Hi, I need a floor-standing palletizing robot with linear axes. Our central workshop will build about 20 a year for the group's own packing lines, because the people now stacking full cartons by hand are wearing out. Our fitters will build and repair it themselves, so they should be able to buy the wearing parts from catalogues. Aim for €25,000 a robot in parts and outside work, without the control cabinet.

The cartons weigh up to 25 kg, measure 600 x 400 mm, stand up to 350 mm high and have flat sealed tops. They arrive at a height of 700 mm and go onto a 1200 x 800 pallet, packed tight, lengthwise or crosswise, with the goods stacked 1100 mm high. The pallet is 144 mm thick and sits on a conveyor 300 mm high. Carton centres lie 0.8 to 1.5 m from the robot's centre, and the infeed and pallet places are spread over 270 degrees around it. I need four cartons a minute over two shifts, each placed within 5 mm.

On the floor you get 900 x 900 mm, and nothing may rise above 3.2 m because of the ducts. Keep it under 600 kg, which is what our lifting gear takes. The halls are dry but full of carton dust, and the robot will work behind a fence. There is 400 V three-phase with a 16 A fuse and 6 bar air; installed motor power is 4 kW at most. If the power fails, every axis must stop and hold. The gripper has to sit on an ISO 9409-1-80-6-M8 flange so that we can swap it.

The designer's answer:

## What the stack asks for

The pallet deck lies at 300 + 144 = 444 mm and a full stack ends at 1544 mm. To pass a 350 mm carton over its finished neighbours, the gripper's face must rise to 1894 mm. Lengthwise and crosswise cartons at any place round the robot call for a fourth axis that turns the gripper.

The worst static case is a 25 kg carton at full reach. With gripper and trolley, about 57 kg hangs out there; carriage and boom add about 102 kg (estimates).

## Reaching a pallet from 900 mm of floor

| Layout | At the brief's limits | Result |
|---|---|---|
| Gantry over the pallet | Posts stand outside 1200 x 800 mm | Breaks the floor limit |
| Turning column, boom slides through it | Drawing in from 1.5 to 0.8 m pushes at least 0.7 m of tail out behind | Tail sweeps over infeed and pallets |
| Turning column, boom of fixed length, trolley inside it | Nothing moves out behind | Chosen |

The gripper axis runs from 392 to 1655 mm from the slew axis. The lift travels 1558 mm and takes the gripper's face from 422 to 1980 mm. Slew covers 300° and the gripper 360°.

The base plate is 800 mm square. The load tilts it with about 1.6 kN m; its weight alone resists with 475 x 9.81 x 0.4 = 1.9 kN m. Braking uses up that margin, so eight M16 anchors must hold it; their pull has to be worked out for the buyer's floor.

## A column that hardly twists

At its rated torque the slew drive puts 800 N m into the column. Two open channels, back to back and 136 mm apart, have a torsion constant of only about 0.13 x 10⁶ mm⁴ before warping is counted. A 3 mm partition and a folded 3 mm spine close the webs into a tube of about 16,000 mm², which gives about 7.4 x 10⁶ mm⁴. Twist over 1768 mm is 800,000 x 1768 / (80,000 x 7.4 x 10⁶) = 0.0024 rad, or 4.0 mm at the gripper. It fades as the drive torque falls at standstill.

The webs are 5 mm sheet, and only the bars under the rails are 12 mm. Webs of 12 mm would add about 60 kg and use up the mass limit. The tube ends at 2400 mm, because the lift motor hangs above it. At the top of the stroke the upper guide blocks therefore run on the open part, whose twist has yet to be worked out.

## Four axes, need against supply

**Slew.** The loaded inertia is about 57 x 1.655² + 70 = 226 kg m². At 800 N m it reaches 90°/s in 0.44 s. The motor gives 4.8 N m x 40 x 5 x 0.9 = 860 N m. At the 1000 N m peak the teeth press with 1000 / 0.18 / cos 20° = 5.9 kN; the gearbox output bears 9 kN. The pinion's teeth are hardened. The 510 mm four-point ring is sealed against dust.

**Lift.** The load is 159 x 9.81 = 1560 N. The same 1.5 kW motor, through a 2:1 belt and a 20 mm lead screw, gives 2π x 9.6 x 0.9 / 0.02 = 2.7 kN. A 10 mm lead would have to turn at 2400 rpm for 400 mm/s. With its 28 mm core and 1.87 m between foot bearing and nut, the screw whirls at about 1500 rpm. The 20 mm lead turns at 1200 rpm.

A belt lies between motor and screw, so the motor's brake alone can't be trusted with the load. A 15 N m brake sits on the screw, which needs 1560 x 0.02 / 2π = 5 N m. Four size 30 blocks, 258 mm apart in height, take about 2.7 kN each from the tilting load.

**Reach.** A belt drive would keep the motor off the trolley, but its long loop needs tensioning. Cables must follow the trolley for the gripper's motor anyway. So a 750 W motor rides on the trolley and drives a 76-tooth pinion along a bolted rack. The rated 400 N accelerates 57 kg at 7 m/s². At the 650 N peak the teeth load the gearbox with 692 N, against 750 N allowed. A power failure closes the brake at speed; if that load comes out above 750 N, the gearbox needs a stronger output.

**Rotator.** The 200 W motor gives 0.64 x 20 x 2 x 0.9 = 23 N m; 20 N m is rated. At the 50 N m peak the gears press with 50 / 0.045 / cos 20° = 1.18 kN, against 1.7 kN allowed.

**Gears.** Gears wear, and fitters can't buy gears hobbed to drawing from a catalogue. All four are therefore catalogue spur gears of C45, with hubs, bores and keyways machined to suit. At peak load the flanks bear 475 x √(5556 / (40 x 72) x 0.8) = 590 N/mm² on the slew pinion, 475 x √(650 / (18 x 152)) = 230 N/mm² on the reach pinion and 475 x √(1111 / (15 x 45) x 1.5) = 750 N/mm² in the rotator. Plain C45 bears about 500 N/mm² and hardened teeth about 1000 N/mm², so the slew pinion and both rotator gears have hardened teeth. The slewing ring's teeth bear the same 590 N/mm² as its pinion, so the ring must be ordered in quenched and tempered alloy steel or with hardened teeth; the parts list doesn't say so yet. The tooth roots are loaded most in the rotator, with 1111 / (15 x 1.5 x 0.36) = 137 N/mm² against about 190 N/mm² allowed.

## Holding tight-packed cartons

Side clamps need gaps, and four 600 x 400 cartons fill the pallet. A bought vacuum gripper lifts from the top: 72 slots of 198 mm² at 0.6 bar give 860 N for 245 N of carton. At the reach's 650 N peak, a 350 mm carton tips with 25 x 650 / 57 x 0.175 = 50 N m; across the gripper's 130 mm width only (860 - 245) x 0.065 = 40 N m holds it. The peak must be cut or the gripper widened.

## Boom and trolley

The boom is 4 mm sheet, 310 mm deep at the root and 153 mm at the tip. Milling rail seats inside such a long weldment is awkward. The rails therefore lie on two aluminium bearers that are milled separately, tied into a frame, aligned on a surface plate and shimmed at each side screw. The trolley plate is aluminium because its weight acts at full reach.

## Making twenty a year

The cost aim rules out castings, whose patterns would be spread over 20 robots. It also favours a C7 ball screw and one motor type for slew and lift.

| Pieces | Material | Process |
|---|---|---|
| Pedestal, column, boom | S235 | Laser, fold, weld; seats milled after welding |
| Covers, chain tray | DC01 | Laser, fold |
| Carriage plate | S235 | Laser, grind, drill |
| Nut bracket | S235 | Mill |
| Head and trolley plates, hangers | 6061-T6 | Laser, mill, tap |
| Rail bearers | 6061-T6 | Saw, mill |
| Rotator case, lid | 6061-T6 | Mill |
| Rotator housing | 6061-T6 | Turn |
| Screw housings, rotator shaft | C45 | Turn |
| Cable mast | S355 | Laser, fold |

Motors, gearboxes, slewing ring, guides, screw, rack, gears, belt, bearings, buffers, chains and gripper are bought.

## Leads through a turning column

The harness rises through the slewing ring and twists freely over about 890 mm between two clamps. One energy chain follows the lift and a second follows the trolley. A wrapped loop on a bent rod leaves slack for the rotator. The lift chain's cables plug in at both ends, so they can be changed as a set.

## Assembly and service

1. Weld and machine base, column and boom.
2. Set the slew backlash in a trial fit and ream the deck through the drive plate. Two dowels keep that setting. Then coat the weldments.
3. Lower the slew drive into the deck, then fit ring and column.
4. Fit rails and blocks, then the screw with its head plate as one bench-built unit, then the carriage plate, belt and screw brake.
5. Hang the rotator on the trolley, align the runway, shim it into the boom and bolt the boom to the carriage.
6. Fit chains, hoses and covers.

The slew motor comes out through a hatch. Changing its gearbox means lifting the column off, because the drive sits inside the ring. Whether the fitters can work with that is still to be asked of the buyer.

## Check against the brief

| Target | Verdict |
|---|---|
| 25 kg carton | To be tested; drives are sufficient by calculation, suction isn't at the reach's peak force |
| Centres at 0.8–1.5 m | Met: 437–1610 mm between the end switches; loaded, the trolley must keep the carton clear of the column |
| 270° | Met: 300° |
| Lengthwise or crosswise, packed tight | Turning met: 360°; to be tested whether the hose loop, which hangs less than 20 mm above the gripper's face, clears the neighbouring cartons; if not, the stay must carry it higher |
| 1100 mm stack, 350 mm cartons | Met: 1957 mm at the upper end switch, against 1894 mm |
| Pick-up at 700 mm | Met: carton top at up to 1050 mm, within the lift |
| Four a minute | To be tested; about 13 s for a top-layer carton with a 270° swing; a bottom-layer one that passes over a full pallet has 1.5 m more of lift travel at 0.4 m/s and takes about 17 s, which is over the 15 s allowed, so the infeed must lie between the pallets |
| Within 5 mm | To be tested; slew teeth alone give 0.16 x 1655 / 180 = 1.5 mm of play in all; gearbox play and the sag of column and boom have to be added |
| 900 x 900 mm floor | Met: 800 x 800 mm |
| Below 3.2 m | Met: column 2800 mm, hose loop about 2860 mm with the lift up |
| Under 600 kg | Working figure 475 kg; a piece-by-piece estimate gives about 540 kg; to be weighed |
| 4 kW, 400 V, 16 A | Power met: motors add up to 3.95 kW; peak mains current to be tested with the cabinet |
| 6 bar air | Not shown: the ejector's air use and the pressure drop in the 8 x 6 mm tube have to be worked out |
| Hold without power | To be tested; there is a brake on each motor and one on the screw |
| ISO flange | Met: six M8 on an 80 mm circle, 50 mm pilot, 8 mm dowel hole |
| Carton dust, two shifts | To be tested; ring sealed, but screw and rack lie open and still need covers; the wearing parts' life must be calculated |
| Catalogue wearing parts | Met: guides, screw, rack, slewing ring, belt and all four gears are bought; the gears' hubs, bores and keyways are machined to suit |
| €25,000 | Not costed; parts and outside work must be priced before release |

Two more points need care. In the lowest 280 mm of the lift, with the trolley in, the gripper can hit the buffers on the turntable and then the turntable itself, so the controller must run the trolley out first. The screw runs at about 80% of its whirling speed, so full speed needs a trial with the nut near the top.

design.py (build123d, millimetres) builds the pieces and their assembly, and ends with product, the parts list, where each made piece names the folder of its shop programs. Its other words: bodies: what moves as one, the first standing still; joins: how the copies of a body hold; joints: a tree, each at 0 in the pose drawn; after: joints that move first; stops: copies that meet at the end of a range; couples: gears, screws, belts and cables; cables: drawn only; order: each copy with the way it comes from, and how far; show: about six seconds of the product at work; stands: false if it is held, hung or bolted down; mounted: what a wall, door or bench holds; in_place: wound, tied or threaded where it sits; carries: the load of its use; yearly: how many are made in a year; spec: the ratings, loads, sizes and flows of such a product; drives: what moves each axis; tools: tool points with their payload; unit: two parts of one bought reducer or screw; tolerances: datums, sizes and fits that matter, by piece. Part 1 of 4:

FILE: design.py
"""Column palletizer: slewing column, lifting boom, reaching trolley and a turning vacuum gripper."""

import functools
from math import acos, atan2, cos, degrees, hypot, pi, radians, sin, sqrt, tan
from types import SimpleNamespace as Sizes

from build123d import *


# ---------------------------------------------------------------- standards
CLEAR = {4: 4.5, 5: 5.5, 6: 6.6, 8: 9, 10: 11, 12: 13.5}
COUNTERBORE = {5: 10, 6: 11, 8: 15, 10: 18, 12: 20}
PITCH = {4: 0.7, 5: 0.8, 6: 1, 8: 1.25, 10: 1.5, 12: 1.75}
CAP_HEAD = {4: (7, 3), 5: (8.5, 4), 6: (10, 5), 8: (13, 6), 10: (16, 8), 12: (18, 10)}  # head, key
BUTTON_HEAD = {4: (7.6, 2.5), 5: (9.5, 3), 6: (10.5, 4), 8: (14, 5)}
KEY = {14: (5, 2.3), 16: (5, 2.3), 19: (6, 2.8), 20: (6, 2.8), 22: (6, 2.8), 32: (10, 3.3)}  # DIN 6885: width, depth in the hub
key_depth = 3.5
KEY_D10, KEY_P9 = 0.06, -0.03  # on a broached keyway's width; P9 takes its key without play
FIT = 0.03  # off a shaft or pilot that is pushed in
PRESS, SLIDE = 0.02, 0.05  # a dowel's hole is this much under where it is pressed in, and over where a pair of them slides
LEAD_IN = 0.5
bearing = Sizes(bore=25, d=52, w=15, inner=33.6, shoulder=45, journal=25.01)  # 6205 and 7205 on k5 journals


def ring(d, count, start=0):
    """Spots on a bolt circle."""
    return [(d / 2 * cos(a), d / 2 * sin(a)) for a in (radians(start + 360 * k / count) for k in range(count))]


def grid(xs, ys):
    return [(x, y) for x in xs for y in ys]


def pair(half, middle=0):
    return (middle - half, middle + half)


def shifted(spots, dx, dy=0):
    return [(x + dx, y + dy) for x, y in spots]


# ---------------------------------------------------------------- catalogue drives
large_servo = Sizes(flange=130, flange_t=12, body=116, length=200, cap=90, pilot=110, circle=145, screw=8, shaft=22, shaft_l=58, plug=23, plug_x=21, plug_y=65, plug_z=160)
reach_servo = Sizes(flange=80, flange_t=8, body=77, length=125, cap=60, pilot=70, circle=90, screw=6, shaft=19, shaft_l=35, plug=15, plug_x=12, plug_y=48, plug_z=76)
wrist_servo = Sizes(flange=60, flange_t=7, body=58, length=100, cap=48, pilot=50, circle=70, screw=5, shaft=14, shaft_l=30, plug=15, plug_x=10, plug_y=35, plug_z=55)
slew_gearbox = Sizes(d=120, length=150, pilot=90, circle=108, screw=8, shaft=32, shaft_l=70, collar=40, collar_l=12, end_screw=12, ratio=40, motor=large_servo)
reach_gearbox = Sizes(d=80, length=95, pilot=60, circle=70, screw=6, shaft=20, shaft_l=40, collar=25, collar_l=4, end_screw=6, ratio=30, motor=reach_servo)
wrist_gearbox = Sizes(d=70, length=72, pilot=52, circle=62, screw=5, shaft=16, shaft_l=35, collar=20, collar_l=5, end_screw=5, ratio=20, motor=wrist_servo)
pilot_h = 3

# ---------------------------------------------------------------- catalogue fittings
power_socket, signal_socket, chain_socket = 130, 103, 83  # screw pitch of heavy-duty housings, sizes 24B, 16B and 10B
socket_h, socket_flange, insert_h = 28, 5, 18
hood_h, gland_z, gland_l = 100, 78, 14
cleat_out, cleat_foot, cleat_spots = 36, 8, grid(pair(40), [0])
cleat_w, bundle_d = 44, 28  # the cleats grip the riser's twelve leads
lower_buffer = Sizes(d=70, h=70, stud=12, stud_l=12, grooves=2)
slew_buffer = Sizes(d=80, h=80, stud=12, stud_l=12, grooves=2)
upper_buffer = Sizes(d=70, bore=48.5, h=50)  # a ring on the ball nut: it meets the top housing with its whole face, in line with the drive
reach_buffer = Sizes(d=30, h=30, stud=8, stud_l=8, grooves=0)
elbow_leg, tube_stop, stub_l, stem_l, tee_arm = 24, 10, 50, 38, 35  # push-in fittings for 8 mm tube

# ---------------------------------------------------------------- base
site_angle = 90  # all sizes count with the boom toward -x; the robot is installed this far round from there
slew_angle = 4
base_w, base_t = 800, 12
anchor_d = 18  # M16 floor anchors
anchor_spots = grid(pair(360), pair(200)) + grid(pair(200), pair(360))
pedestal_w, pedestal_top, pedestal_t, pedestal_r, pedestal_lip = 540, 526, 4, 6, 50
pedestal_corner = (pedestal_w / 2 - pedestal_r - pedestal_t) * sqrt(2) + pedestal_r + pedestal_t
gusset_t = 5
gusset_outline = [(0, 0), (182, 0), (182, 62), (23, 416), (0, 416)]
gusset_holes = [(101, 82, 88), (63, 191, 45), (40, 270, 24), (22, 330, 14)]  # out, up, diameter
hatch_w, hatch_h, hatch_y, hatch_z, hatch_t = 240, 280, -50, 260, 2
hatch_spots, hatch_vent_spots = grid(pair(132), (-152, 0, 152)), grid(range(-90, 91, 20), pair(100))
panel_w, panel_h, panel_y, panel_t = 70, 330, 170, 4  # the opening behind the connector panel
panel_spots, panel_lap = grid(pair(47), (-160, 0, 160)), 20
power_spot, signal_spot, inlet_spot = (0, 88), (0, -55), (0, -140)
deck_t, hand_holes, hand_hole_d = 10, [(135, 0), (5, 155), (5, -155)], 115
harness_bore = 60
post_w, post_t, post_z, base_cleat_z, post_earth_spot = 110, 5, 290, 310, (40, 380)

# ---------------------------------------------------------------- slew
lower_seat = Sizes(d=518, bore=442, t=16, plate=20, lugs=ring(408, 4, 45))  # what is left of the plate outside each seat is the race's pilot
upper_seat = Sizes(d=445, bore=370, t=22, plate=25, lugs=ring(460, 4, 45))
race_fit = 0.1  # off each race's pilot diameter
race_h, race_step = 46, 10
race_od, race_ball_d = 510, 435
outer_race_spots, inner_race_spots = ring(478, 18), ring(400, 18)
key_holes, key_hole_d = [ring(478, 1, a)[0] for a in (50, 130)], 20  # as the column slews they pass over all the outer race's screws
nipple_angles, grease_angle = (70, 190, 310), 30  # on the outer race; of the hole in the skirt
slew_module, ring_teeth, slew_teeth = 4, 90, 18
slew_drive_x = -slew_module * (ring_teeth - slew_teeth) / 2
drive_plate_t = 10
drive_plate_spots, drive_dowel_spots = grid(pair(24), pair(85)), grid([0], pair(85))
slew_pinion = Sizes(module=slew_module, teeth=slew_teeth, face=40, length=60, hub=50, bore=slew_gearbox.shaft, backlash=0.06, key_fit=KEY_P9)  # all four gears keep a catalogue gear's face and length
end_washer_t = 6
race_z = pedestal_top + lower_seat.t
race_top = race_z + race_step + race_h
track_z = (race_z + race_top) / 2
turntable_z, turntable_t = race_top + upper_seat.t, 12
skirt_d, skirt_t, skirt_h = 535, 4, 102
# Loaded at full reach and speed the column brings 280 J. The cam trips the end switch just past the range; 9 degrees on, the dog meets a buffer.
stop_angle, dog_angle, slew_switch_angle = 45, 90, 90  # post and switch on the deck; dog on the turntable
slew_middle = stop_angle + 180 - dog_angle
slew_range = pair(150, slew_middle - slew_angle)
stop_r, stop_up, stop_w, stop_t = 318, 50, 84, 25
dog_l, dog_h, dog_root, dog_flank = 90, 90, 12, 15  # its flanks lie square on a buffer at half of the stroke
ear_w, ear_r = 76, 364
cam_r, cam_w, cam_h, cam_t, slew_switch_r = 73, 66, 66, 12, 78

# ---------------------------------------------------------------- column
column_z, column_top = turntable_z + turntable_t, 2675
column_l = column_top - column_z - 3  # the head pads stand proud of it
channel_w, channel_h, channel_gap = 210, 95, 136  # each channel is a folded web with a rail bar for its front flange
web_t, bar_t = 5, 12
shoulder_w, shoulder_h = 10, 3  # the near rail's reference edge: what milling leaves of the bar's face
rail_seat_x = -80
web_x, channel_x, channel_back = rail_seat_x + bar_t, rail_seat_x + channel_w / 2, rail_seat_x + channel_w
web_y, flange_y = channel_gap / 2 + web_t, channel_gap / 2 + channel_h
web_hole_d = 44
web_hole_zs = [1156 + 116 * k for k in range(12)] + [2635]
column_socket_z, air_hole_x = web_hole_zs[-2], 90  # in the far web
window_w, window_h, window_r, window_z = 92, 110, 3, 2540
partition_x, spine_xs, spine_t, spine_top = 50, (105, 170), 3, 2400  # with the webs they close a tube that carries the slew's torque
riser_x, cleat_zs = partition_x - cleat_out, (1215, 2340)
diaphragm_zs, diaphragm_l, cable_way, diaphragm_earth_spot = (980, 1330, 1910, 2260), 88, (64, 96), (-76, -35)
column_gusset_outline = [(0, 0), (175, 0), (175, 40), (10, 432), (0, 432)]
column_gusset_holes = [(76, 70, 48), (52, 180, 32), (30, 283, 18)]
pad_t, pad_l, pad_w = 17, channel_w - bar_t - web_t, channel_h - web_t
pad_x, pad_y = web_x + pad_l / 2, web_y + pad_w / 2
pad_screw_xs = pair(64, pad_x)
cover_t, rear_t = 1.5, 1
rear_x, rear_z, rear_seam, rear_top = 345, 760, 1660, 2700
lug_l, lug_w, lug_t, lug_screw = 50, 40, 6, 35
lower_lug_zs, upper_lug_zs = (842, 1560), (1900, 2565)
blank_z = 2672
tray_x, tray_t, tray_y0, tray_y1, tray_lip, tray_z0, tray_z1 = -20, 2, 166, 282, 55, 740, 2745
tray_screw_y, tray_arm_zs = 177, (800, 1350, 1900, 2450)
buffer_spots = grid([-165], pair(100))
port_ys, trunk_y, box_spots = (-42, -24, -6, 12), 37, grid([0], pair(56))  # switch distributors
column_box = (136, 2080)  # y, z of the switch distributor

# ---------------------------------------------------------------- lift
lift_rail = Sizes(w=28, h=26, length=2000, holes=[55 + 80 * k for k in range(25)], screw=8, clear=9, bore=14, sink=12)
lift_block = Sizes(w=90, body=60, length=97, top=42, under=6, flange=16, spots=grid(pair(36), pair(26)), screw=10, tap=16)
lift_rail_y, lift_rail_z = 115, 660
screw_x, screw_d, screw_lead, screw_starts = -80, 32, 20, 2
screw_z0, screw_z1 = 665, 2656  # the shoulders
screw_tail, screw_nose, screw_nose_d = 20, 130, 20
ball_nut = Sizes(d=50, length=85, flange=80, flange_t=14, flats=62, spots=[s for s in ring(65, 8) if abs(s[1]) > 1])  # DIN 69051 form B
housing_flange, housing_spots = 96, ring(84, 4, 45)
top_housing_d, top_flange_t, housing_lip, cap_t, foot_flange_t, wave_t = 72, 8, 6, 5, 10, 2
cap_gap = 0.2  # under the cap's flange, so that its nose clamps the outer rings
foot_z, foot_face, foot_hole = column_z - 1, 100, 7  # the foot housing floats on a spot face until the nut, run down, has centred it
nut_float = 1  # likewise the nut in its bracket, with the carriage run up
head_t, head_front, head_back, head_w = 20, -130.5, 126, 427
head_top = column_top + head_t
total_h = 2800
ridge_h, ridge_crown, ridge_foot = 15, 32, 56
head_cover_z, head_screw_y, head_screw_x = column_top + 1, 118, -80
lift_motor_x = 57  # 137 from the screw: a 544-8M belt
belt_pitch, screw_pulley_teeth, motor_pulley_teeth = 8, 44, 22
pulley_z, pulley_hub, pulley_face, pulley_set, hub_d = 2702, 16, 26, 10, 40
belt_w, belt_t, belt_take_up = 20, 2.6, 4
post_l, brake_plate_t, post_spots = 53, 6, grid(pair(30), pair(72))
brake_d, brake_h, brake_spots = 102, 38, ring(90, 3)
brake_lead_spot, air_riser_spot = (-22, 58), (air_hole_x, 182)
brake_z = head_top + post_l + brake_plate_t
switch_gap = 2  # set by the nuts, half of what the switches see
switch_l, switch_y, switch_zs = 50, 56.5, (735, 2622)
bracket_t, bracket_screw_y = 2, 88

# ---------------------------------------------------------------- carriage and boom
carriage_w, carriage_h, carriage_t, carriage_z = 424, 375, 19, 1550  # ground on both sides from 20
carriage_x = rail_seat_x - lift_block.top
buffer_pad = Sizes(l=82, w=96, t=10, spots=grid([-carriage_t / 2], pair(38)))  # under the carriage
nut_bracket = Sizes(w=90, back=36, h=50, up=280, spots=grid(pair(35), (12, 38)))
nut_z = carriage_z + nut_bracket.up
lift_range = (column_z + lower_buffer.h + buffer_pad.t - carriage_z, screw_z1 - housing_lip - upper_buffer.h - nut_bracket.h - nut_z)  # the switches trip 23 before; braking takes 20
relief_y, relief_h = 178, 220  # both plates' far edge is cut back: at the bottom of the stroke the lift chain's loop lies there
lift_block_ups = (60, 318)  # above the carriage's lower edge
block_screw_spots = [s for y, z in grid(pair(lift_rail_y), lift_block_ups) for s in shifted(lift_block.spots, y, z)]
root_t, root_x = 13, carriage_x - carriage_t
root_boss = Sizes(w=140, h=45, t=2, up=142.5)  # what facing leaves round the buffers' holes, inside the carriage plate's window
root_screw_y = 185
root_spots = grid(pair(root_screw_y), (251, 346)) + [(root_screw_y, 99), (-lift_rail_y, 30)]  # the last sits under the boom, clear of the cut-back
root_dowel_spots = grid(pair(root_screw_y), [300])
eye_ys = pair(105)  # M6 lifting eyes go into the root plate's upper edge
boom_x, boom_tip, boom_w, boom_t, boom_z = root_x - root_t, -1790, 300, 4, 1612
root_depth, tip_depth, tip_t = 310, 153, 8
boom_l = boom_x - boom_tip - tip_t
boom_slope = degrees(atan2(root_depth - tip_depth, boom_l))
boom_inside = boom_w / 2 - boom_t
slot_w, slot_from, slot_to = 118, 72, 1570
side_screw_outs, side_screw_up = [106 + 285 * k for k in range(6)], 15
earth_spot = (106, 269)
clip_spot, clip_drop, clip_out = (200, 228), 32, 50
harness_side_spot, harness_top_spot, harness_hole = (121, 168), (790, 100), 44
elbow_spot, vent_spot, tee_gap = (20, 36), (60, -33), 190
shim_t = 2  # between runway and boom side; peeled to the gap that each screw finds
bearer_w, bearer_h, bearer_y = 65, 32, boom_inside - shim_t
bearer_leg, bearer_step = 24, 14  # a narrow leg takes the side screws; inside it the underside steps up to the ledge
tie_w, tie_t, tie_gap, tie_spots = 280, 12, 2, grid(pair(92), [23]) + grid(pair(131), [12])
fixture_outs, fixture_y = side_screw_outs[1:], 108  # fixture holes under the ledges
reach_rail = Sizes(w=20, h=17.5, length=1600, holes=[20 + 60 * k for k in range(27)], screw=5, clear=6, bore=9.5, sink=8.5)
reach_block = Sizes(w=44, body=44, length=77, top=30, under=4.6, flange=8, spots=grid(pair(16), pair(18)), screw=5, tap=7)
reach_rail_y, runway_x = 122, boom_x - tie_gap - tie_t
bearer_top = boom_z + bearer_h
buffer_y = 60

# ---------------------------------------------------------------- trolley
trolley_x0, trolley_x1, trolley_w, trolley_t = -495, -190, 288, 12
reach_range = (trolley_x1 + reach_buffer.h - boom_x, trolley_x0 - reach_buffer.h - boom_tip - tip_t)
trolley_z = bearer_top + reach_block.top
trolley_top = trolley_z + trolley_t
root_buffer_spots = grid(pair(buffer_y), [trolley_z + trolley_t / 2 - carriage_z])
reach_block_xs, reach_motor_x, wrist_x = (-250, -445), -265, -398
reach_pinion = Sizes(module=2, teeth=76, face=20, length=35, hub=44, bore=reach_gearbox.shaft, backlash=0.2, key_fit=KEY_D10)
lightening_d, hub_way = 24, 48
rack_pitch, rack_y = pi * reach_pinion.module, reach_pinion.module * reach_pinion.teeth / 2
rack = Sizes(teeth=220, w=20, back=22, hole=14, clear=7, sink=7, holes=[rack_pitch * (10 + 20 * k) for k in range(11)])
rack_x, rack_seat = reach_motor_x + 10 * rack_pitch, bearer_h + 1
flag_y, reach_switch_xs = 90, (-320, -400)
flag = Sizes(l=115, w=16, t=5, lead=45, screws=(82, 102))  # seen 45 before the buffers and all through their stroke; braking takes 42
flag_xs = [x - end + way * flag.lead for x, end, way in zip(reach_switch_xs, reach_range, (-1, 1))]
trolley_block_spots = [(x + v, y + u) for x, y in grid(reach_block_xs, pair(reach_rail_y)) for u, v in reach_block.spots]
notch_x, notch_w, trolley_box = -416, 52, (-347, 124)
mast = Sizes(t=5, x=-357, w=50, foot=-8, y=38, top=1938, lip_y=204, lip_z=1845, front=-440, back=-232, spots=grid(pair(14), [6]))
hanger_w, hanger_t, hanger_y, hanger_xs = 96, 12, 54, (-34, 0, 34)

# ---------------------------------------------------------------- rotator and gripper
case_l, case_w, case_h, case_z, case_floor = 214, 124, 46, 1434, 12
pocket_l, pocket_w, pocket_r = 190, 100, 24
lid_t, lid_z = 12, case_z + case_h
lid_top = lid_z + lid_t
lid_spots, lid_dowel_spots = grid(pair(98), pair(53)), [(80, 56), (-80, -56)]
wrist_gear = Sizes(module=1.5, teeth=60, face=17, length=30, hub=33, bore=20, backlash=0.12, key_fit=KEY_D10)
wrist_pinion = Sizes(module=1.5, teeth=30, face=17, length=30, hub=30, bore=wrist_gearbox.shaft, backlash=0.12, key_fit=KEY_D10)
wrist_centres = wrist_gear.module * (wrist_gear.teeth + wrist_pinion.teeth) / 2
wrist_pinion_z, wrist_set_z = wrist_gearbox.collar_l + 5, 6  # the set screw holds the pinion level with the gear
neck_d, neck_h, spigot_d, neck_spots = 120, 62, 70, ring(106, 4, 45)  # the screw heads lie outside the gear's rim
spacer_l = 31
tube_hole = 14
upper_bearing_z = case_z + pilot_h - bearing.w
lower_bearing_z = upper_bearing_z - spacer_l - bearing.w
wrist_cover_z, wrist_cover_h, wrist_screw_y, wrist_screw_z = 1432, 114, 18, 1460
tool_d, tool_t, tool_z = 100, 12, 1355
tool_spots, tool_dowel_spot, tool_pilot, tool_recess = ring(80, 6, 30), (40, 0), 50, 6  # tool flange ISO 9409-1-80-6-M8
tool_spigot = tool_pilot - 0.08  # H7/e8
tool_plate_l, tool_plate_t, gripper_spots = 190, 15, grid(pair(68) + pair(85), pair(45))
gripper_l, gripper_w, gripper_h, gripper_cap, foam_t = 442, 130, 60, 12, 20
gripper_top = tool_z - tool_plate_t
gauge_spot, hose_spot, lead_spot, lead_boss = (-205, -20), (-155, 45), (-122, 45), 9
cap_spots = grid(pair(58), pair(22))
suction_slot, suction_spots = (22, 10), grid([18 * k - 207 for k in range(24)], (-40, 0, 40))

# ---------------------------------------------------------------- energy chains
lift_chain = Sizes(w=80, t=36, r=75, pitch=47, fixed=18, moving=1)
reach_chain = Sizes(w=50, t=32, r=60, pitch=46, fixed=2, moving=17, bent=4)  # the links as they lie with the trolley home
link_t, link_window, knuckle_d = 4, (22, 9), 18
chain_screw_back, tab_t = 18, 5
lift_chain_y, lift_fixed_z, lift_moving_z, lift_loop_z = 228, 2600, 1850, 1380  # the loop travels half as far as the carriage
chain_tab_x = tray_x - 2 * lift_chain.r
reach_fixed_x, reach_moving_x = -1065, -383
reach_loop_x = reach_moving_x - reach_chain.moving * reach_chain.pitch
reach_chain_z = mast.lip_z + reach_chain.w / 2
anchor_y = mast.lip_y + reach_chain.t - 2 * reach_chain.r
glide_z = mast.lip_z - 1  # the reach chain lies on its side: its outer run glides on a rod, and its inner run is laid down on a skid
skid = Sizes(x=-1140, length=640, w=32, t=2, y=anchor_y - reach_chain.t)
rod_d, rod_end, rod_thread, rod_nut_h = 10, 18, 32, 8.4  # bent rods, each threaded end held between two nuts
rest = Sizes(x=-520, z=1775, length=555, out=60, r=20, play=4)  # it lies behind the chain
rest_up = glide_z - rod_d / 2 - rest.z
rest_corners = [(0, -rod_end, 0), (0, rest.out, 0), (0, rest.out, rest_up), (-rest.length, rest.out, rest_up), (-rest.length, rest.out, 0), (-rest.length, -rod_end, 0)]

# ---------------------------------------------------------------- gripper hose: its loop lies on a stay, and only the last length hangs free
stay = Sizes(x=-375, z=1911, tilt=25, length=460, inner=110, outer=240, end=(80, 280), r=55)  # it keeps the loop clear of the chain tray and the air elbows
stay_corners = [(0, -rod_end, 0), (0, stay.inner, 0), (stay.length, stay.inner, 0), (stay.length, stay.outer, 0), (*stay.end, 0)]
hose_d, hose_wall, hose_start, wrap_pitch, wrap_lean = 32, 1.5, 110, 30, 12
hose_lift = (hose_d + rod_d) / 2
hose_hang, hose_way = [(-378, 485, 1885), (-410, 545, 1700), (-435, 605, 1490), (-455, 565, 1340), (-470, 420, 1295), (-510, 275, 1320)], (-1, -4, 1)  # slack for half a turn each way, above the foam
band_w, band_t, band_alongs = 4.8, 1.3, (0.12, 0.8)  # two cable ties on each leg


def chain_spots(c):
    return grid(pair(c.w / 4), [-chain_screw_back])


def boom_top(x):
    return boom_z + root_depth - (boom_x - x) * tan(radians(boom_slope))


# ================================================================ features
WAYS = {"+z": (0, 0, 1), "-z": (0, 0, -1), "+x": (1, 0, 0), "-x": (-1, 0, 0), "+y": (0, 1, 0), "-y": (0, -1, 0)}
ACROSS = {"+z": "+x", "-z": "+x", "+x": "+y", "-x": "-y", "+y": "-x", "-y": "+x"}
CUT = Mode.SUBTRACT


def at(x=0, y=0, z=0, way="+z", turn=0):
    """A place whose z points that way; on an upright face its y points up."""
    return Plane((x, y, z), WAYS[ACROSS[way]], WAYS[way]).location * Rot(0, 0, turn)


def radial(angle, r, z):
    """A place on a round wall, facing outward."""
    return Rot(0, 0, angle) * at(r, 0, z, "+x")


def holes(spots, d, depth, face=None):
    """Holes from a face inward; without a face, through a plate of that depth."""
    with Locations(face or at(z=depth)), Locations(*spots):
        Cylinder(d / 2, depth, align=(Align.CENTER, Align.CENTER, Align.MAX), mode=CUT)


def counterbores(spots, screw, depth, face=None):
    holes(spots, CLEAR[screw], depth, face)
    holes(spots, COUNTERBORE[screw], screw + 0.5, face or at(z=depth))


def disc(d, z0, z1, mode=Mode.ADD, face=Location()):
    with Locations(face * Pos(0, 0, (z0 + z1) / 2)):
        Cylinder(d / 2, abs(z1 - z0), mode=mode)


def slab(xs, ys, zs, mode=Mode.ADD):
    with Locations(tuple(sum(span) / 2 for span in (xs, ys, zs))):
        Box(*(abs(b - a) for a, b in (xs, ys, zs)), mode=mode)


def hexagon(flats, z0, z1, mode=Mode.ADD):
    with BuildSketch(Plane.XY.offset(z0), mode=Mode.PRIVATE) as outline:
        RegularPolygon(flats / 2, 6, major_radius=False)
    extrude(outline.sketch, z1 - z0, mode=mode)


def socket_spots(pitch):
    return grid(pair(16), pair(pitch / 2))


def socket_opening(pitch, t, face):
    """Cut-out and M4 holes for a heavy-duty bulkhead housing."""
    with BuildSketch(face, mode=Mode.PRIVATE) as opening:
        RectangleRounded(36, pitch - 18, 3)
    extrude(opening.sketch, -t, mode=CUT)
    holes(socket_spots(pitch), 4, t, face)


def keyway(bore, z0, z1, play=0):
    w, depth = KEY[bore]
    slab((0, bore / 2 + depth), pair((w + play) / 2), (z0, z1), CUT)


def shaft_key(d, z0, z1):
    w, depth = KEY[d]
    slab((d / 2 - depth, d / 2 + depth - 0.3), pair((w - FIT) / 2), (z0, z1))


def key_seat(d, z, length):
    w, _ = KEY[d]
    with BuildSketch(Plane.YZ.offset(d / 2), mode=Mode.PRIVATE) as seat:
        with Locations((0, z)):
            SlotOverall(length, w, rotation=90)
    extrude(seat.sketch, -key_depth, mode=CUT)


def half_section(outline):
    """The sketch of a turned piece from (radius, z) corners."""
    with BuildSketch(Plane.XZ, mode=Mode.PRIVATE) as section:
        Polygon(*outline, align=None)
    return section.sketch


def folded(path, t, r, plane=Plane.XY):
    """The section of folded sheet that lies to the left of a path, with inside radius r."""
    face = [Vector(p) for p in path]
    lefts = [(b - a).normalized().rotate(Axis.Z, 90) for a, b in zip(face, face[1:])]
    back = [p + (m + n) * (t / (1 + m.dot(n))) for p, m, n in zip(face, lefts[:1] + lefts, lefts + lefts[-1:])]
    with BuildSketch(plane, mode=Mode.PRIVATE) as section:
        Polygon(*face, *back[::-1], align=None)
        for k in range(1, len(face) - 1):
            outer, inner = (face[k], back[k]) if lefts[k - 1].cross(lefts[k]).Z > 0 else (back[k], face[k])
            fillet(section.vertices().sort_by_distance(outer)[0], r + t)
            fillet(section.vertices().sort_by_distance(inner)[0], r)
    return section.sketch


def bent_rod(corners, r):
    with BuildLine(mode=Mode.PRIVATE) as centre:
        FilletPolyline(*corners, radius=r)
    with BuildSketch(Plane(corners[0], z_dir=Vector(corners[1]) - corners[0]), mode=Mode.PRIVATE) as section:
        Circle(rod_d / 2)
    sweep(section.sketch, centre.wire())


def tooth_outline(module, teeth, backlash, addendum=1, dedendum=1.25):
    """Involute teeth of 20 degrees, the first on +x."""
    pitch_r = module * teeth / 2
    base_r, tip_r, root_r = pitch_r * cos(radians(20)), pitch_r + addendum * module, pitch_r - dedendum * module
    involute = lambda r: tan(a := acos(min(base_r / r, 1))) - a
    half = lambda r: (pi * module / 2 - backlash) / (2 * pitch_r) + involute(pitch_r) - involute(r)
    gap = 2 * root_r * (pi / teeth - half(root_r))
    rounding = [(root_r, 0.35 * gap), (root_r + 0.14 * gap, 0.1 * gap)]  # at the root, as the hob leaves it
    stations = rounding + [(tip_r - (tip_r - root_r - 0.42 * gap) * k / 6, 0) for k in range(6, -1, -1)]
    flank = lambda k, side: [Vector(r * cos(a := 2 * pi * k / teeth + side * (half(r) + wider / r)), r * sin(a)) for r, wider in stations]
    edges = []
    for k in range(teeth):
        rise, fall = flank(k, -1), flank(k, 1)[::-1]
        edges += [Edge.make_spline(rise), Edge.make_line(rise[-1], fall[0]), Edge.make_spline(fall), Edge.make_line(fall[-1], flank(k + 1, -1)[0])]
    return Wire(edges)


def gear_blank(g):
    """Hub from z = 0, rim at the far end."""
    tip, bore, c = g.module * (g.teeth + 2) / 2, g.bore / 2, LEAD_IN
    return [(bore + c, 0), (g.hub / 2 - c, 0), (g.hub / 2, c), (g.hub / 2, g.length - g.face), (tip, g.length - g.face), (tip, g.length), (bore + c, g.length), (bore, g.length - c), (bore, c)]


def gear(g, drilled=None):
    rim = g.module * (g.teeth / 2 - 2)
    revolve(half_section([(min(r, rim), z) for r, z in gear_blank(g)]))
    keyway(g.bore, 0, g.length, g.key_fit)
    if drilled:
        holes(*drilled)
    teeth = Face(tooth_outline(g.module, g.teeth, g.backlash), [Wire.make_circle(rim)])
    extrude(Pos(0, 0, g.length - g.face) * teeth, g.face, dir=(0, 0, 1))


# ================================================================ base
def make_base_plate():
    with BuildPart() as plate:
        with BuildSketch():
            RectangleRounded(base_w, base_w, 5)
        extrude(amount=base_t)
        holes(anchor_spots, anchor_d, base_t)
    return plate.part


def pedestal_wall():
    """Two sides and a lip; the lip meets the other wall's edge beside a corner."""
    h = pedestal_w / 2
    extrude(folded([(-h, h - pedestal_lip), (-h, -h), (h, -h), (h, pedestal_lip - h)], pedestal_t, pedestal_r), pedestal_top - base_t)


def make_front_wall():
    with BuildPart() as wall:
        pedestal_wall()
        holes([(-190, 435)], 12, pedestal_t, at(-pedestal_w / 2, way="-x"))  # vent
    return wall.part


def make_rear_wall():
    with BuildPart() as wall:
        pedestal_wall()
        for y, w, h, spots in ((hatch_y, hatch_w, hatch_h, hatch_spots), (panel_y, panel_w, panel_h, panel_spots)):
            outside = at(-pedestal_w / 2, -y, hatch_z - base_t, "-x")
            with BuildSketch(outside):
                RectangleRounded(w, h, 15)
            extrude(amount=-pedestal_t, mode=CUT)
            holes(spots, 4, pedestal_t, outside)
    return wall.part


def pierced_gusset(outline, piercings):
    with BuildPart() as gusset:
        with BuildSketch():
            Polygon(*outline, align=None)
            Circle(14, mode=CUT)  # clears the weld in the corner
            for out, up, d in piercings:
                with Locations((out, up)):
                    Circle(d / 2, mode=CUT)
        extrude(amount=gusset_t)
    return gusset.part


def make_pedestal_gusset():
    return pierced_gusset(gusset_outline, gusset_holes)


def make_deck():
    w = pedestal_w - 2 * pedestal_t
    with BuildPart() as deck:
        with BuildSketch():
            RectangleRounded(w, w, pedestal_r + 1)
            Circle(harness_bore / 2, mode=CUT)
            with Locations((slew_drive_x, 0)):
                RectangleRounded(large_servo.flange + 8, large_servo.flange + 8, 10, mode=CUT)  # the drive is lowered through here
        extrude(amount=deck_t)
        holes(hand_holes, hand_hole_d, deck_t)  # the ring's teeth are greased and the switch is set through these
        holes(outer_race_spots, 14, deck_t)  # vents the seat ring's tapped holes
        holes(shifted(drive_plate_spots, slew_drive_x), 10, deck_t)
        holes(shifted(drive_dowel_spots, slew_drive_x), 10 - PRESS, deck_t)  # reamed through the drive plate once the mesh is set, they keep the gears' centres
        holes(ring(2 * slew_switch_r, 1, slew_switch_angle), 12, deck_t)  # M12 x 1
    return deck.part


def make_harness_post():
    with BuildPart() as post:
        slab(pair(post_w / 2), (0, pedestal_top - deck_t - post_z), (0, post_t))
        fillet(post.edges().filter_by(Axis.Z).group_by(Axis.Y)[0], 6)
        holes(shifted(cleat_spots, 0, base_cleat_z - post_z), 5, post_t)
        holes(shifted([post_earth_spot], 0, -post_z), 8, post_t)
    return post.part


def seat_ring(s, pilot):
    """Welded on at z = 0; the race lies on top, inside the pilot."""
    with BuildSketch(mode=Mode.PRIVATE) as outline:
        Circle(s.d / 2)
        Circle(s.bore / 2, mode=CUT)
        with Locations(*s.lugs):  # for clamps while it is welded on and machined
            Circle(22)
    extrude(outline.sketch, s.plate)
    holes(s.lugs, CLEAR[6], s.plate)
    inside, r = s.bore / 2 - 10, pilot / 2
    revolve(half_section([(inside, s.t), (r, s.t), (r, s.plate - 1), (r + 1, s.plate), (inside, s.plate)]), mode=CUT)


def make_lower_seat_ring():
    with BuildPart() as seat:
        seat_ring(lower_seat, race_od)
        holes(outer_race_spots, 12, lower_seat.t)
    return seat.part


def make_upper_seat_ring():
    with BuildPart() as seat:
        seat_ring(upper_seat, race_ball_d)
        holes(inner_race_spots, CLEAR[12], upper_seat.t)
    return seat.part


def make_stop_post():
    with BuildPart() as post:
        slab(pair(stop_w / 2), (0, stop_up + stop_w / 2), (0, stop_t))
        fillet(post.edges().filter_by(Axis.Z).group_by(Axis.Y)[-1], 30)
        holes([(0, stop_up)], slew_buffer.stud, stop_t)
    return post.part


def make_hatch_cover():
    with BuildPart() as cover:
        with BuildSketch():
            RectangleRounded(hatch_w + 2 * panel_lap, hatch_h + 2 * panel_lap, 8)
            with Locations(*hatch_vent_spots):
                SlotOverall(44, 6, rotation=90, mode=CUT)  # cooling air for the slew motor
        extrude(amount=hatch_t)
        holes(hatch_spots, CLEAR[4], hatch_t)
    return cover.part


def make_connector_panel():
    with BuildPart() as panel:
        with BuildSketch():
            RectangleRounded(panel_w + 2 * panel_lap, panel_h + 2 * panel_lap, 8)
        extrude(amount=panel_t)
        holes(panel_spots, CLEAR[4], panel_t)
        socket_opening(power_socket, panel_t, at(*power_spot, panel_t))
        socket_opening(signal_socket, panel_t, at(*signal_spot, panel_t))
        holes([inlet_spot], 20.5, panel_t)
    return panel.part


def make_drive_plate():
    with BuildPart() as plate:
        with BuildSketch():
            RectangleRounded(122, 200, 34)
        extrude(amount=drive_plate_t)
        holes(drive_plate_spots, CLEAR[10], drive_plate_t)
        holes(drive_dowel_spots, 10 + SLIDE, drive_plate_t)
        disc(slew_gearbox.pilot, 0, drive_plate_t, CUT)
        holes(ring(slew_gearbox.circle, 4, 45), CLEAR[slew_gearbox.screw], drive_plate_t)
    return plate.part


def make_slew_pinion():
    with BuildPart() as pinion:
        gear(slew_pinion)
    return pinion.part


def washer(d, bore, t):
    with BuildPart() as plain:
        disc(d, 0, t)
        disc(bore, 0, t, CUT)
    return plain.part


def make_slew_end_washer():
    return washer(48, CLEAR[slew_gearbox.end_screw], end_washer_t)


# ================================================================ column
def make_turntable():
    with BuildPart() as table:
        with BuildSketch():
            Circle(skirt_d / 2 - skirt_t - 0.1)
            with PolarLocations(ear_r / 2, 1, dog_angle):
                RectangleRounded(ear_r, ear_w, 6)  # carries the stop dog
            with Locations(((partition_x + spine_xs[1]) / 2, 0)):
                RectangleRounded(90, 104, 20, mode=CUT)  # drains the column's tube
        extrude(amount=turntable_t)
        holes([(riser_x / 2, 0)], harness_bore, turntable_t)
        holes(inner_race_spots, 22, turntable_t)  # the screw heads sink through to the seat ring
        holes(key_holes, key_hole_d, turntable_t)
        holes(buffer_spots, lower_buffer.stud, turntable_t)
        holes([(screw_x, 0)], foot_face, column_z - foot_z, at(z=turntable_t))
        holes(shifted(housing_spots, screw_x), 6, turntable_t)
    return table.part


def make_skirt():
    with BuildPart() as skirt:
        disc(skirt_d, 0, skirt_h)
        disc(skirt_d - 2 * skirt_t, 0, skirt_h, CUT)
        with Locations(radial(dog_angle, skirt_d / 2, skirt_h)):
            Box(ear_w + 1, 2 * turntable_t, 30, mode=CUT)
        holes([(0, 0)], key_hole_d, 2 * skirt_t, radial(grease_angle, skirt_d / 2, track_z + skirt_h - column_z))  # for the grease gun
    return skirt.part


def make_stop_dog():
    tip = dog_root / 2 + dog_l * tan(radians(dog_flank))
    with BuildPart() as dog:
        with BuildSketch():
            Polygon((0, -dog_root / 2), (dog_l, -tip), (dog_l, tip), (0, dog_root / 2), align=None)
        extrude(amount=dog_h)
    return dog.part


def make_slew_cam():
    with BuildPart() as cam:
        slab(pair(cam_w / 2), (0, cam_h), (0, cam_t))
    return cam.part


def web(side, hole_zs):
    """Its inner face on y = 0, the rear flange toward side, foot on z = 0."""
    path = [(web_x, 0), (channel_back, 0), (channel_back, side * channel_h)]
    extrude(folded(path[::side], web_t, web_t), column_l, dir=(0, 0, 1))
    holes(grid([channel_x], hole_zs), web_hole_d, 2 * web_t, at(0, -web_t, -column_z, "-y"))


def make_near_web():
    with BuildPart() as sheet:
        web(-1, web_hole_zs)
        with BuildSketch(at(lift_motor_x, 0, window_z - column_z, "-y")):
            RectangleRounded(window_w, window_h, window_r)  # for the motor's plugs
        extrude(amount=web_t, mode=CUT)
    return sheet.part


def make_far_web():
    with BuildPart() as sheet:
        web(1, [z for z in web_hole_zs if z != column_socket_z])
        socket_opening(chain_socket, web_t, at(channel_x, web_t, column_socket_z - column_z, "+y"))
        holes([(0, 0)], tube_hole, web_t, at(air_hole_x, web_t, column_socket_z - column_z, "+y"))
        holes(box_spots, 4, web_t, at(channel_back, column_box[0] - channel_gap / 2, column_box[1] - column_z, "+x"))
    return sheet.part


def rail_bar(side):
    """Its back on z = 0; y runs up the rail's middle from the foot."""
    slab([side * (lift_rail_y - y) for y in (channel_gap / 2, flange_y)], (0, column_l), (0, bar_t))
    holes(grid([0], lift_rail.holes), lift_rail.screw, bar_t, at(0, lift_rail_z - column_z, bar_t))


def make_near_rail_bar():
    with BuildPart() as bar:
        rail_bar(-1)
        slab((-lift_rail.w / 2 - shoulder_w, -lift_rail.w / 2), (0, column_l), (bar_t, bar_t + shoulder_h))
    return bar.part


def make_far_rail_bar():
    with BuildPart() as bar:
        rail_bar(1)  # its rail is set parallel from the carriage
        for z in switch_zs:
            holes(grid([lift_rail_y - bracket_screw_y], pair(8, z - column_z)), 4, bar_t)
    return bar.part


def make_partition():
    with BuildPart() as plate:
        slab(pair(channel_gap / 2), (0, spine_top - column_z), (0, spine_t))
        for z in cleat_zs:
            holes(shifted(cleat_spots, 0, z - column_z), 5, spine_t)
    return plate.part


def make_spine():
    (front, back), y = spine_xs, channel_gap / 2
    with BuildPart() as trough:
        extrude(folded([(front, -y), (back, -y), (back, y), (front, y)], spine_t, spine_t), spine_top - column_z)
    return trough.part


def make_diaphragm():
    """From the partition toward -x."""
    with BuildPart() as plate:
        with BuildSketch():
            Rectangle(diaphragm_l, channel_gap, align=(Align.MAX, Align.CENTER))
            RectangleRounded(2 * cable_way[0], cable_way[1], 20, mode=CUT)
        extrude(amount=gusset_t)
        holes([diaphragm_earth_spot], 8, gusset_t)
    return plate.part


def make_column_gusset():
    return pierced_gusset(column_gusset_outline, column_gusset_holes)


def make_head_pad():
    with BuildPart() as pad:
        with BuildSketch():
            RectangleRounded(pad_l, pad_w, web_t + 2)
        extrude(amount=pad_t)
        holes(grid([x - pad_x for x in pad_screw_xs], [0]), 12, pad_t)
        holes([(0, 0)], 8 - PRESS, pad_t)  # dowel
    return pad.part


def make_cover_lug():
    with BuildPart() as lug:
        slab((0, lug_l), pair(lug_w / 2), (0, lug_t))
        holes([(lug_screw, 0)], 5, lug_t)
    return lug.part


def make_tray_arm():
    with BuildPart() as arm:
        slab((0, tray_y1 - web_y - 20), pair(lug_w / 2), (0, lug_t))
        holes([(tray_screw_y - web_y, 0)], 5, lug_t)
    return arm.part


def make_chain_tray():
    floor = at(0, 0, -tray_z0, "-x")
    with BuildPart() as tray:
        extrude(folded([(tray_t, tray_y0), (tray_t, tray_y1), (-tray_lip, tray_y1)], tray_t, tray_t), tray_z1 - tray_z0)
        slab((0, tray_t), (tray_y0, head_w / 2 + 5), (column_top - 3 - tray_z0, tray_z1), CUT)  # clears the head cover
        holes(grid([-tray_screw_y], tray_arm_zs), CLEAR[5], tray_t, floor)
        holes(grid(pair(lift_chain.w / 4, -lift_chain_y), [lift_fixed_z - chain_screw_back]), CLEAR[5], tray_t, floor)
    return tray.part


def rear_cover(length, screw_zs):
    """A trough open toward -x, closed at z = 0 by a flap that is folded from its back."""
    depth, t = rear_x - channel_back - 0.5, rear_t
    flap = flange_y - 2 * t - 1
    extrude(folded([(-depth, -flange_y), (0, -flange_y), (0, flange_y), (-depth, flange_y)], t, t, Plane.XY.offset(2 * t + 1)), length - 2 * t - 1)
    extrude(folded([(-depth, 0), (0, 0), (0, 10)], t, t, Plane.XZ), flap, both=True)
    holes(grid([channel_back + lug_screw - rear_x], screw_zs), CLEAR[6], 2 * flange_y, at(0, -flange_y, 0, "-y"))


def make_lower_rear_cover():
    with BuildPart() as cover:
        rear_cover(rear_seam - rear_z - 1, [z - rear_z for z in lower_lug_zs])
        slab((channel_back - rear_x, spine_xs[1] + 2 - rear_x), pair(channel_gap / 2 + 2), (0, rear_t), CUT)  # round the spine
    return cover.part


def make_upper_rear_cover():
    with BuildPart() as cover:
        rear_cover(rear_top - rear_seam, [rear_top - z for z in upper_lug_zs])
        holes([(0, 0)], 20, rear_t, at(channel_back + lug_screw - rear_x, flange_y, rear_top - blank_z, "+y"))  # spare cable entry
    return cover.part


def make_switch_bracket():
    reach = bracket_screw_y - switch_y
    with BuildPart() as bracket:
        with BuildSketch():
            with Locations((1 - reach / 2, 0)):
                RectangleRounded(reach + 20, 30, 3)
        extrude(amount=bracket_t)
        holes([(0, 0)], 12.5, bracket_t)
        holes(grid([-reach], pair(8)), CLEAR[4], bracket_t)
    return bracket.part


foot_seat = screw_z0 - bearing.w - wave_t - foot_z
foot_housing_outline = [(bearing.d / 2, foot_seat), (bearing.shoulder / 2, foot_seat), (bearing.shoulder / 2, 0), (housing_flange / 2, 0), (housing_flange / 2, foot_flange_t),
                        (33, foot_flange_t), (33, 39), (32, 40), (bearing.d / 2 + 1, 40), (bearing.d / 2, 39)]


def make_foot_housing():
    with BuildPart() as housing:
        revolve(half_section(foot_housing_outline))  # the bearing floats on a wave spring
        holes(housing_spots, foot_hole, foot_flange_t)
    return housing.part


def make_head_plate():
    with BuildPart() as plate:
        with BuildSketch():
            with Locations(((head_front + head_back) / 2, 0)):
                RectangleRounded(head_back - head_front, head_w, 4)
            with Locations((lift_motor_x, 0)):  # the slots tension the belt
                SlotOverall(large_servo.pilot + 1 + belt_take_up, large_servo.pilot + 1, mode=CUT)
        extrude(amount=head_t)
        with BuildSketch():
            with Locations(*shifted(ring(large_servo.circle, 4, 45), lift_motor_x)):
                SlotOverall(CLEAR[8] + belt_take_up, CLEAR[8])
        extrude(amount=head_t, mode=CUT)
        holes([(screw_x, 0)], top_housing_d, head_t)
        holes(shifted(housing_spots + post_spots, screw_x), 6, head_t)
        holes(grid(pad_screw_xs, pair(pad_y)) + [brake_lead_spot, air_riser_spot], CLEAR[12], head_t)
        holes(grid([pad_x], pair(pad_y)), 8 + SLIDE, head_t)  # dowels
        for face in head_screw_faces(head_t / 2):
            holes([(0, 0)], 6, 14, face)
    return plate.part


def head_screw_faces(z, out=0):
    """Where the head cover's screws enter the head plate."""
    side = head_w / 2 + out
    return [at(head_front - out, y, z, "-x") for y in pair(head_screw_y)] + [at(head_screw_x, -side, z, "-y"), at(head_screw_x, side, z, "+y")]


top_seat = screw_z1 - head_top
top_housing_outline = [(bearing.shoulder / 2, top_seat - housing_lip), (top_housing_d / 2 - 1, top_seat - housing_lip), ((top_housing_d - FIT) / 2, top_seat - housing_lip + 1), ((top_housing_d - FIT) / 2, 0), (housing_flange / 2, 0),
                       (housing_flange / 2, top_flange_t), (bearing.d / 2 + 1, top_flange_t), (bearing.d / 2, top_flange_t - 1), (bearing.d / 2, top_seat), (bearing.shoulder / 2, top_seat)]
cap_nose = top_seat + 2 * bearing.w - top_flange_t - cap_gap
bearing_cap_outline = [(bearing.shoulder / 2, cap_nose), (25.4, cap_nose), (25.9, cap_nose + LEAD_IN), (25.9, 0), (housing_flange / 2, 0), (housing_flange / 2, cap_t), (bearing.shoulder / 2, cap_t)]
brake_post_outline = [(3.3, 0), (8, 0), (8, post_l - LEAD_IN), (8 - LEAD_IN, post_l), (3.3, post_l)]


def make_top_housing():
    with BuildPart() as housing:
        revolve(half_section(top_housing_outline))
        holes(housing_spots, CLEAR[6], top_flange_t)
    return housing.part


def make_bearing_cap():
    with BuildPart() as cap:
        revolve(half_section(bearing_cap_outline))
        holes(housing_spots, CLEAR[6], cap_t)
    return cap.part


def make_brake_post():
    with BuildPart() as post:
        revolve(half_section(brake_post_outline))
    return post.part


def make_brake_plate():
    with BuildPart() as plate:
        with BuildSketch():
            RectangleRounded(84, 168, 12)
            Circle(brake_d / 2 + 2)
        extrude(amount=brake_plate_t)
        holes([(0, 0)], 34, brake_plate_t)
        holes(post_spots, CLEAR[6], brake_plate_t)
        holes(brake_spots, 5, brake_plate_t)
    return plate.part


def head_cover_path(out):
    """Round the head plate from the far side to the near side, over the ridge that clears the pulley."""
    x, y = head_front - out, head_w / 2 + out
    return [(head_back, y), (x, y), (x, ridge_foot), (x - ridge_h, ridge_crown), (x - ridge_h, -ridge_crown), (x, -ridge_foot), (x, -y), (head_back, -y)]


air_exit = at(-90, head_w / 2 + cover_t, 2718, "+y")


def make_head_cover():
    with BuildPart() as cover:
        extrude(folded(head_cover_path(cover_t), cover_t, cover_t), total_h - cover_t - head_cover_z)
        for face in head_screw_faces(column_top + head_t / 2 - head_cover_z, cover_t):
            holes([(0, 0)], 7, cover_t, face)
        holes([(0, -head_cover_z)], tube_hole, cover_t, air_exit)
    return cover.part


def make_head_lid():
    t = cover_t
    with BuildPart() as lid:
        with BuildSketch():
            Polygon(*head_cover_path(t), align=None)
        extrude(amount=t, dir=(0, 0, -1))
        extrude(folded([(head_back + 2 * t, head_cover_z - total_h), (head_back + 2 * t, 0), (head_back - 10, 0)], t, t, Plane.XZ), head_w / 2 + t, both=True)
    return lid.part


# ================================================================ carriage and boom
def carriage_blank(t, window, window_up, dowel_hole):
    with BuildSketch(mode=Mode.PRIVATE) as outline:
        with Locations((0, carriage_h / 2)):
            RectangleRounded(carriage_w, carriage_h, 4)
        with Locations((0, window_up)):
            RectangleRounded(*window, 25, mode=CUT)  # saves weight
        with Locations((-carriage_w / 2, 0)):
            RectangleRounded(carriage_w - 2 * relief_y, 2 * relief_h, 10, mode=CUT)
    extrude(outline.sketch, t)
    holes(root_dowel_spots, dowel_hole, t)


def make_carriage_plate():
    with BuildPart() as plate:
        carriage_blank(carriage_t, (300, 150), carriage_h / 2, 10 - PRESS)
        counterbores(block_screw_spots, lift_block.screw, carriage_t)
        counterbores(shifted(nut_bracket.spots, 0, nut_bracket.up), 8, carriage_t)
        holes(root_spots, 12, carriage_t)
        holes([(y + v, -u) for _, y in buffer_spots for u, v in buffer_pad.spots], 8, 18, at(way="-y"))
    return plate.part


def make_buffer_pad():
    p = buffer_pad
    with BuildPart() as pad:
        slab((-p.l, 0), pair(p.w / 2), (0, p.t))
        fillet(pad.edges().filter_by(Axis.Z), 6)
        holes(p.spots, CLEAR[8], p.t)
    return pad.part


def make_nut_bracket():
    b, front = nut_bracket, carriage_x - screw_x
    with BuildPart() as bracket:
        slab((front, b.back), pair(b.w / 2), (0, b.h))
        disc(ball_nut.d + nut_float, 0, b.h, CUT)
        chamfer(bracket.edges().filter_by(GeomType.CIRCLE).sort_by(Axis.Z)[0], LEAD_IN)
        holes(ball_nut.spots, 8, 20, at(way="-z"))
        holes(b.spots, 8, 18, at(front, way="-x"))
    return bracket.part

def make_root_plate():
    with BuildPart() as plate:
        carriage_blank(root_t, (230, 110), 220, 10 + SLIDE)
        holes(root_spots, CLEAR[12], root_t)
        holes(grid(eye_ys, [root_t / 2]), 6, 12, at(0, carriage_h, 0, "+y"))
        slab(pair(root_boss.w / 2), pair(root_boss.h / 2, root_boss.up), (-root_boss.t, 0))
        holes(root_buffer_spots, reach_buffer.stud, root_t + root_boss.t, at(z=root_t))
    return plate.part


def boom_side(stud_spot):
    with BuildSketch(mode=Mode.PRIVATE) as outline:
        Polygon((0, 0), (boom_l, 0), (boom_l, tip_depth), (0, root_depth), align=None)
    extrude(outline.sketch, boom_t)
    holes(grid(side_screw_outs, [side_screw_up]) + [stud_spot], CLEAR[8], boom_t)


def make_near_boom_side():
    with BuildPart() as side:
        boom_side(earth_spot)
    return side.part


def make_far_boom_side():
    with BuildPart() as side:
        boom_side(clip_spot)
        socket_opening(chain_socket, boom_t, at(*harness_side_spot, boom_t))
        holes([(boom_x - rest.x, rest.z - boom_z)], CLEAR[rod_d], boom_t)
        with BuildSketch(), Locations((boom_x - rest.x + rest.length, rest.z - boom_z)):
            SlotOverall(CLEAR[rod_d] + rest.play, CLEAR[rod_d])  # for the chain rest's outer leg
        extrude(amount=boom_t, mode=CUT)
    return side.part


def make_boom_top():
    """From the root toward -x, its upper face on z = 0."""
    with BuildPart() as top:
        slab((-hypot(boom_l, root_depth - tip_depth), -0.5), pair(boom_inside), (-boom_t, 0))
        with BuildSketch():
            with Locations((-(slot_from + slot_to) / 2, 0)):
                SlotOverall(slot_to - slot_from, slot_w)  # the reach motor and the mast run in it
        extrude(amount=-boom_t, mode=CUT)
        for (out, y), d in ((harness_top_spot, harness_hole), (elbow_spot, CLEAR[10]), (vent_spot, 13)):
            holes([(-out, y)], d, boom_t, at())
    return top.part


def make_tip_plate():
    with BuildPart() as plate:
        slab(pair(boom_w / 2), (0, tip_depth), (0, tip_t))
        holes(grid(pair(buffer_y), [trolley_z + trolley_t / 2 - boom_z]), 8, tip_t)
    return plate.part


def make_chain_tab():
    with BuildPart() as tab:
        with BuildSketch() as outline:
            Polygon((0, -14), (135, -14), (135, 14), (0, 44), align=None)  # its root lies between two of the root screws
            fillet(outline.vertices().group_by(Axis.X)[-1], 6)
        extrude(amount=tab_t)
        holes(grid(pair(lift_chain.w / 4, lift_chain_y - boom_w / 2), [0]), 5, tab_t)
    return tab.part


def make_chain_anchor():
    """Stands on the boom's sloping top; the origin lies between its screws."""
    foot = lambda x: (x, boom_top(reach_fixed_x - chain_screw_back + x) - reach_chain_z)
    with BuildPart() as anchor:
        with BuildSketch() as outline:
            Polygon(foot(-20), foot(20), (20, reach_chain.w / 2), (-20, reach_chain.w / 2), align=None)
            fillet(outline.vertices().group_by(Axis.Y)[-1], 5)
        extrude(amount=tab_t)
        holes(grid([0], pair(reach_chain.w / 4)), 5, tab_t)
    return anchor.part


def make_chain_skid():
    """A wedge that stands on the boom's sloping top; its level flange lies under z = 0."""
    s = skid
    foot = lambda x: (x, boom_top(s.x + x) - glide_z)
    with BuildPart() as wedge:
        extrude(folded([(s.w, 0), (0, 0), (0, -tip_depth)], s.t, s.t, Plane.YZ), s.length, dir=(-1, 0, 0))
        with BuildSketch(Plane.XZ):
            Polygon(foot(-s.length), foot(0), (0, 0), (-s.length, 0), align=None)
        extrude(amount=s.w, dir=(0, 1, 0), mode=Mode.INTERSECT)
    return wedge.part


def make_chain_rest():
    with BuildPart() as rod:
        bent_rod(rest_corners, rest.r)  # M10 at both ends
    return rod.part


def bearer(side):
    """From the runway's root toward -x, its outer face on y = 0."""
    along = lambda outs: [boom_x - out - runway_x for out in outs]
    slab((-reach_rail.length, 0), (0, -side * bearer_w), (0, bearer_h))
    slab((-reach_rail.length, 0), (-side * bearer_leg, -side * bearer_w), (0, bearer_step), CUT)
    holes([(-s, side * (reach_rail_y - bearer_y)) for s in reach_rail.holes], reach_rail.screw, 12, at(z=bearer_h))
    holes([(-side * x, side_screw_up) for x in along(side_screw_outs)], 8, 16, at(way="+y" if side > 0 else "-y"))
    holes(grid(along(fixture_outs), [side * (fixture_y - bearer_y)]), 6, 6, at(z=bearer_step + 6))
    for x, way, across in ((0, "+x", 1), (-reach_rail.length, "-x", -1)):
        holes([(across * side * (y - bearer_y), up) for y, up in tie_spots if y > 0], 6, 16, at(x, way=way))


rib_ys = (bearer_y - reach_rail_y + reach_rail.w / 2, bearer_y - rack_y - rack.back)


def make_rack_bearer():
    with BuildPart() as bar:
        bearer(-1)
        slab((-reach_rail.length, 0), rib_ys, (bearer_h, bearer_h + shoulder_h))  # the reference edge of both rail and rack
        slab((-reach_rail.length, 0), (rib_ys[1], bearer_w), (bearer_h, rack_seat))
        holes([(rack_x - runway_x - s, bearer_y - rack_y - rack.hole) for s in rack.holes], 6, 14, at(z=rack_seat))
    return bar.part


def make_plain_bearer():
    with BuildPart() as bar:
        bearer(1)  # its rail is set parallel from the trolley
        holes([(x + way * s - runway_x, flag_y - bearer_y) for x, way in zip(flag_xs, (1, -1)) for s in flag.screws], 5, 12, at(z=bearer_h))
    return bar.part


def make_runway_tie():
    with BuildPart() as tie:
        slab(pair(tie_w / 2), (0, bearer_h), (0, tie_t))
        counterbores(tie_spots, 6, tie_t)
    return tie.part


def make_reach_flag():
    with BuildPart() as strip:
        with BuildSketch():
            RectangleRounded(flag.l, flag.w, 2, align=(Align.MIN, Align.CENTER))
            with Locations(*grid(flag.screws, [0])):
                SlotOverall(CLEAR[5] + 8, CLEAR[5], mode=CUT)
        extrude(amount=flag.t)
    return strip.part


# ================================================================ trolley
def make_trolley_plate():
    """Its origin lies on the rotator's axis."""
    own = lambda spots: shifted(spots, -wrist_x)
    with BuildPart() as plate:
        with BuildSketch():
            with Locations(((trolley_x0 + trolley_x1) / 2 - wrist_x, 0)):
                RectangleRounded(trolley_x1 - trolley_x0, trolley_w, 8)
            with Locations((trolley_x0 - wrist_x, 0)):
                SlotCenterToCenter(2 * (notch_x - trolley_x0), notch_w, mode=CUT)  # for the leads, and to lift the rotator's motor off
        extrude(amount=trolley_t)
        counterbores(own(trolley_block_spots), reach_block.screw, trolley_t)
        holes(own([(reach_motor_x, 0)]), hub_way, trolley_t)
        holes(own([(reach_motor_x, 0)]), reach_gearbox.pilot, pilot_h + LEAD_IN, at(z=trolley_t))
        holes(own(shifted(ring(reach_gearbox.circle, 4, 45), reach_motor_x)), CLEAR[6], trolley_t)
        holes(grid(hanger_xs, pair(hanger_y)), CLEAR[6], trolley_t)
        holes(own(grid(reach_switch_xs, [flag_y])), 12, trolley_t)  # M12 x 1
        holes(own(shifted(mast.spots, mast.x)), 5, trolley_t)
        holes(own(shifted([s[::-1] for s in box_spots], *trolley_box)), 4, trolley_t)
    return plate.part


def make_reach_pinion():
    with BuildPart() as pinion:
        gear(reach_pinion, drilled=(ring(100, 6, 30), lightening_d, reach_pinion.length))
    return pinion.part
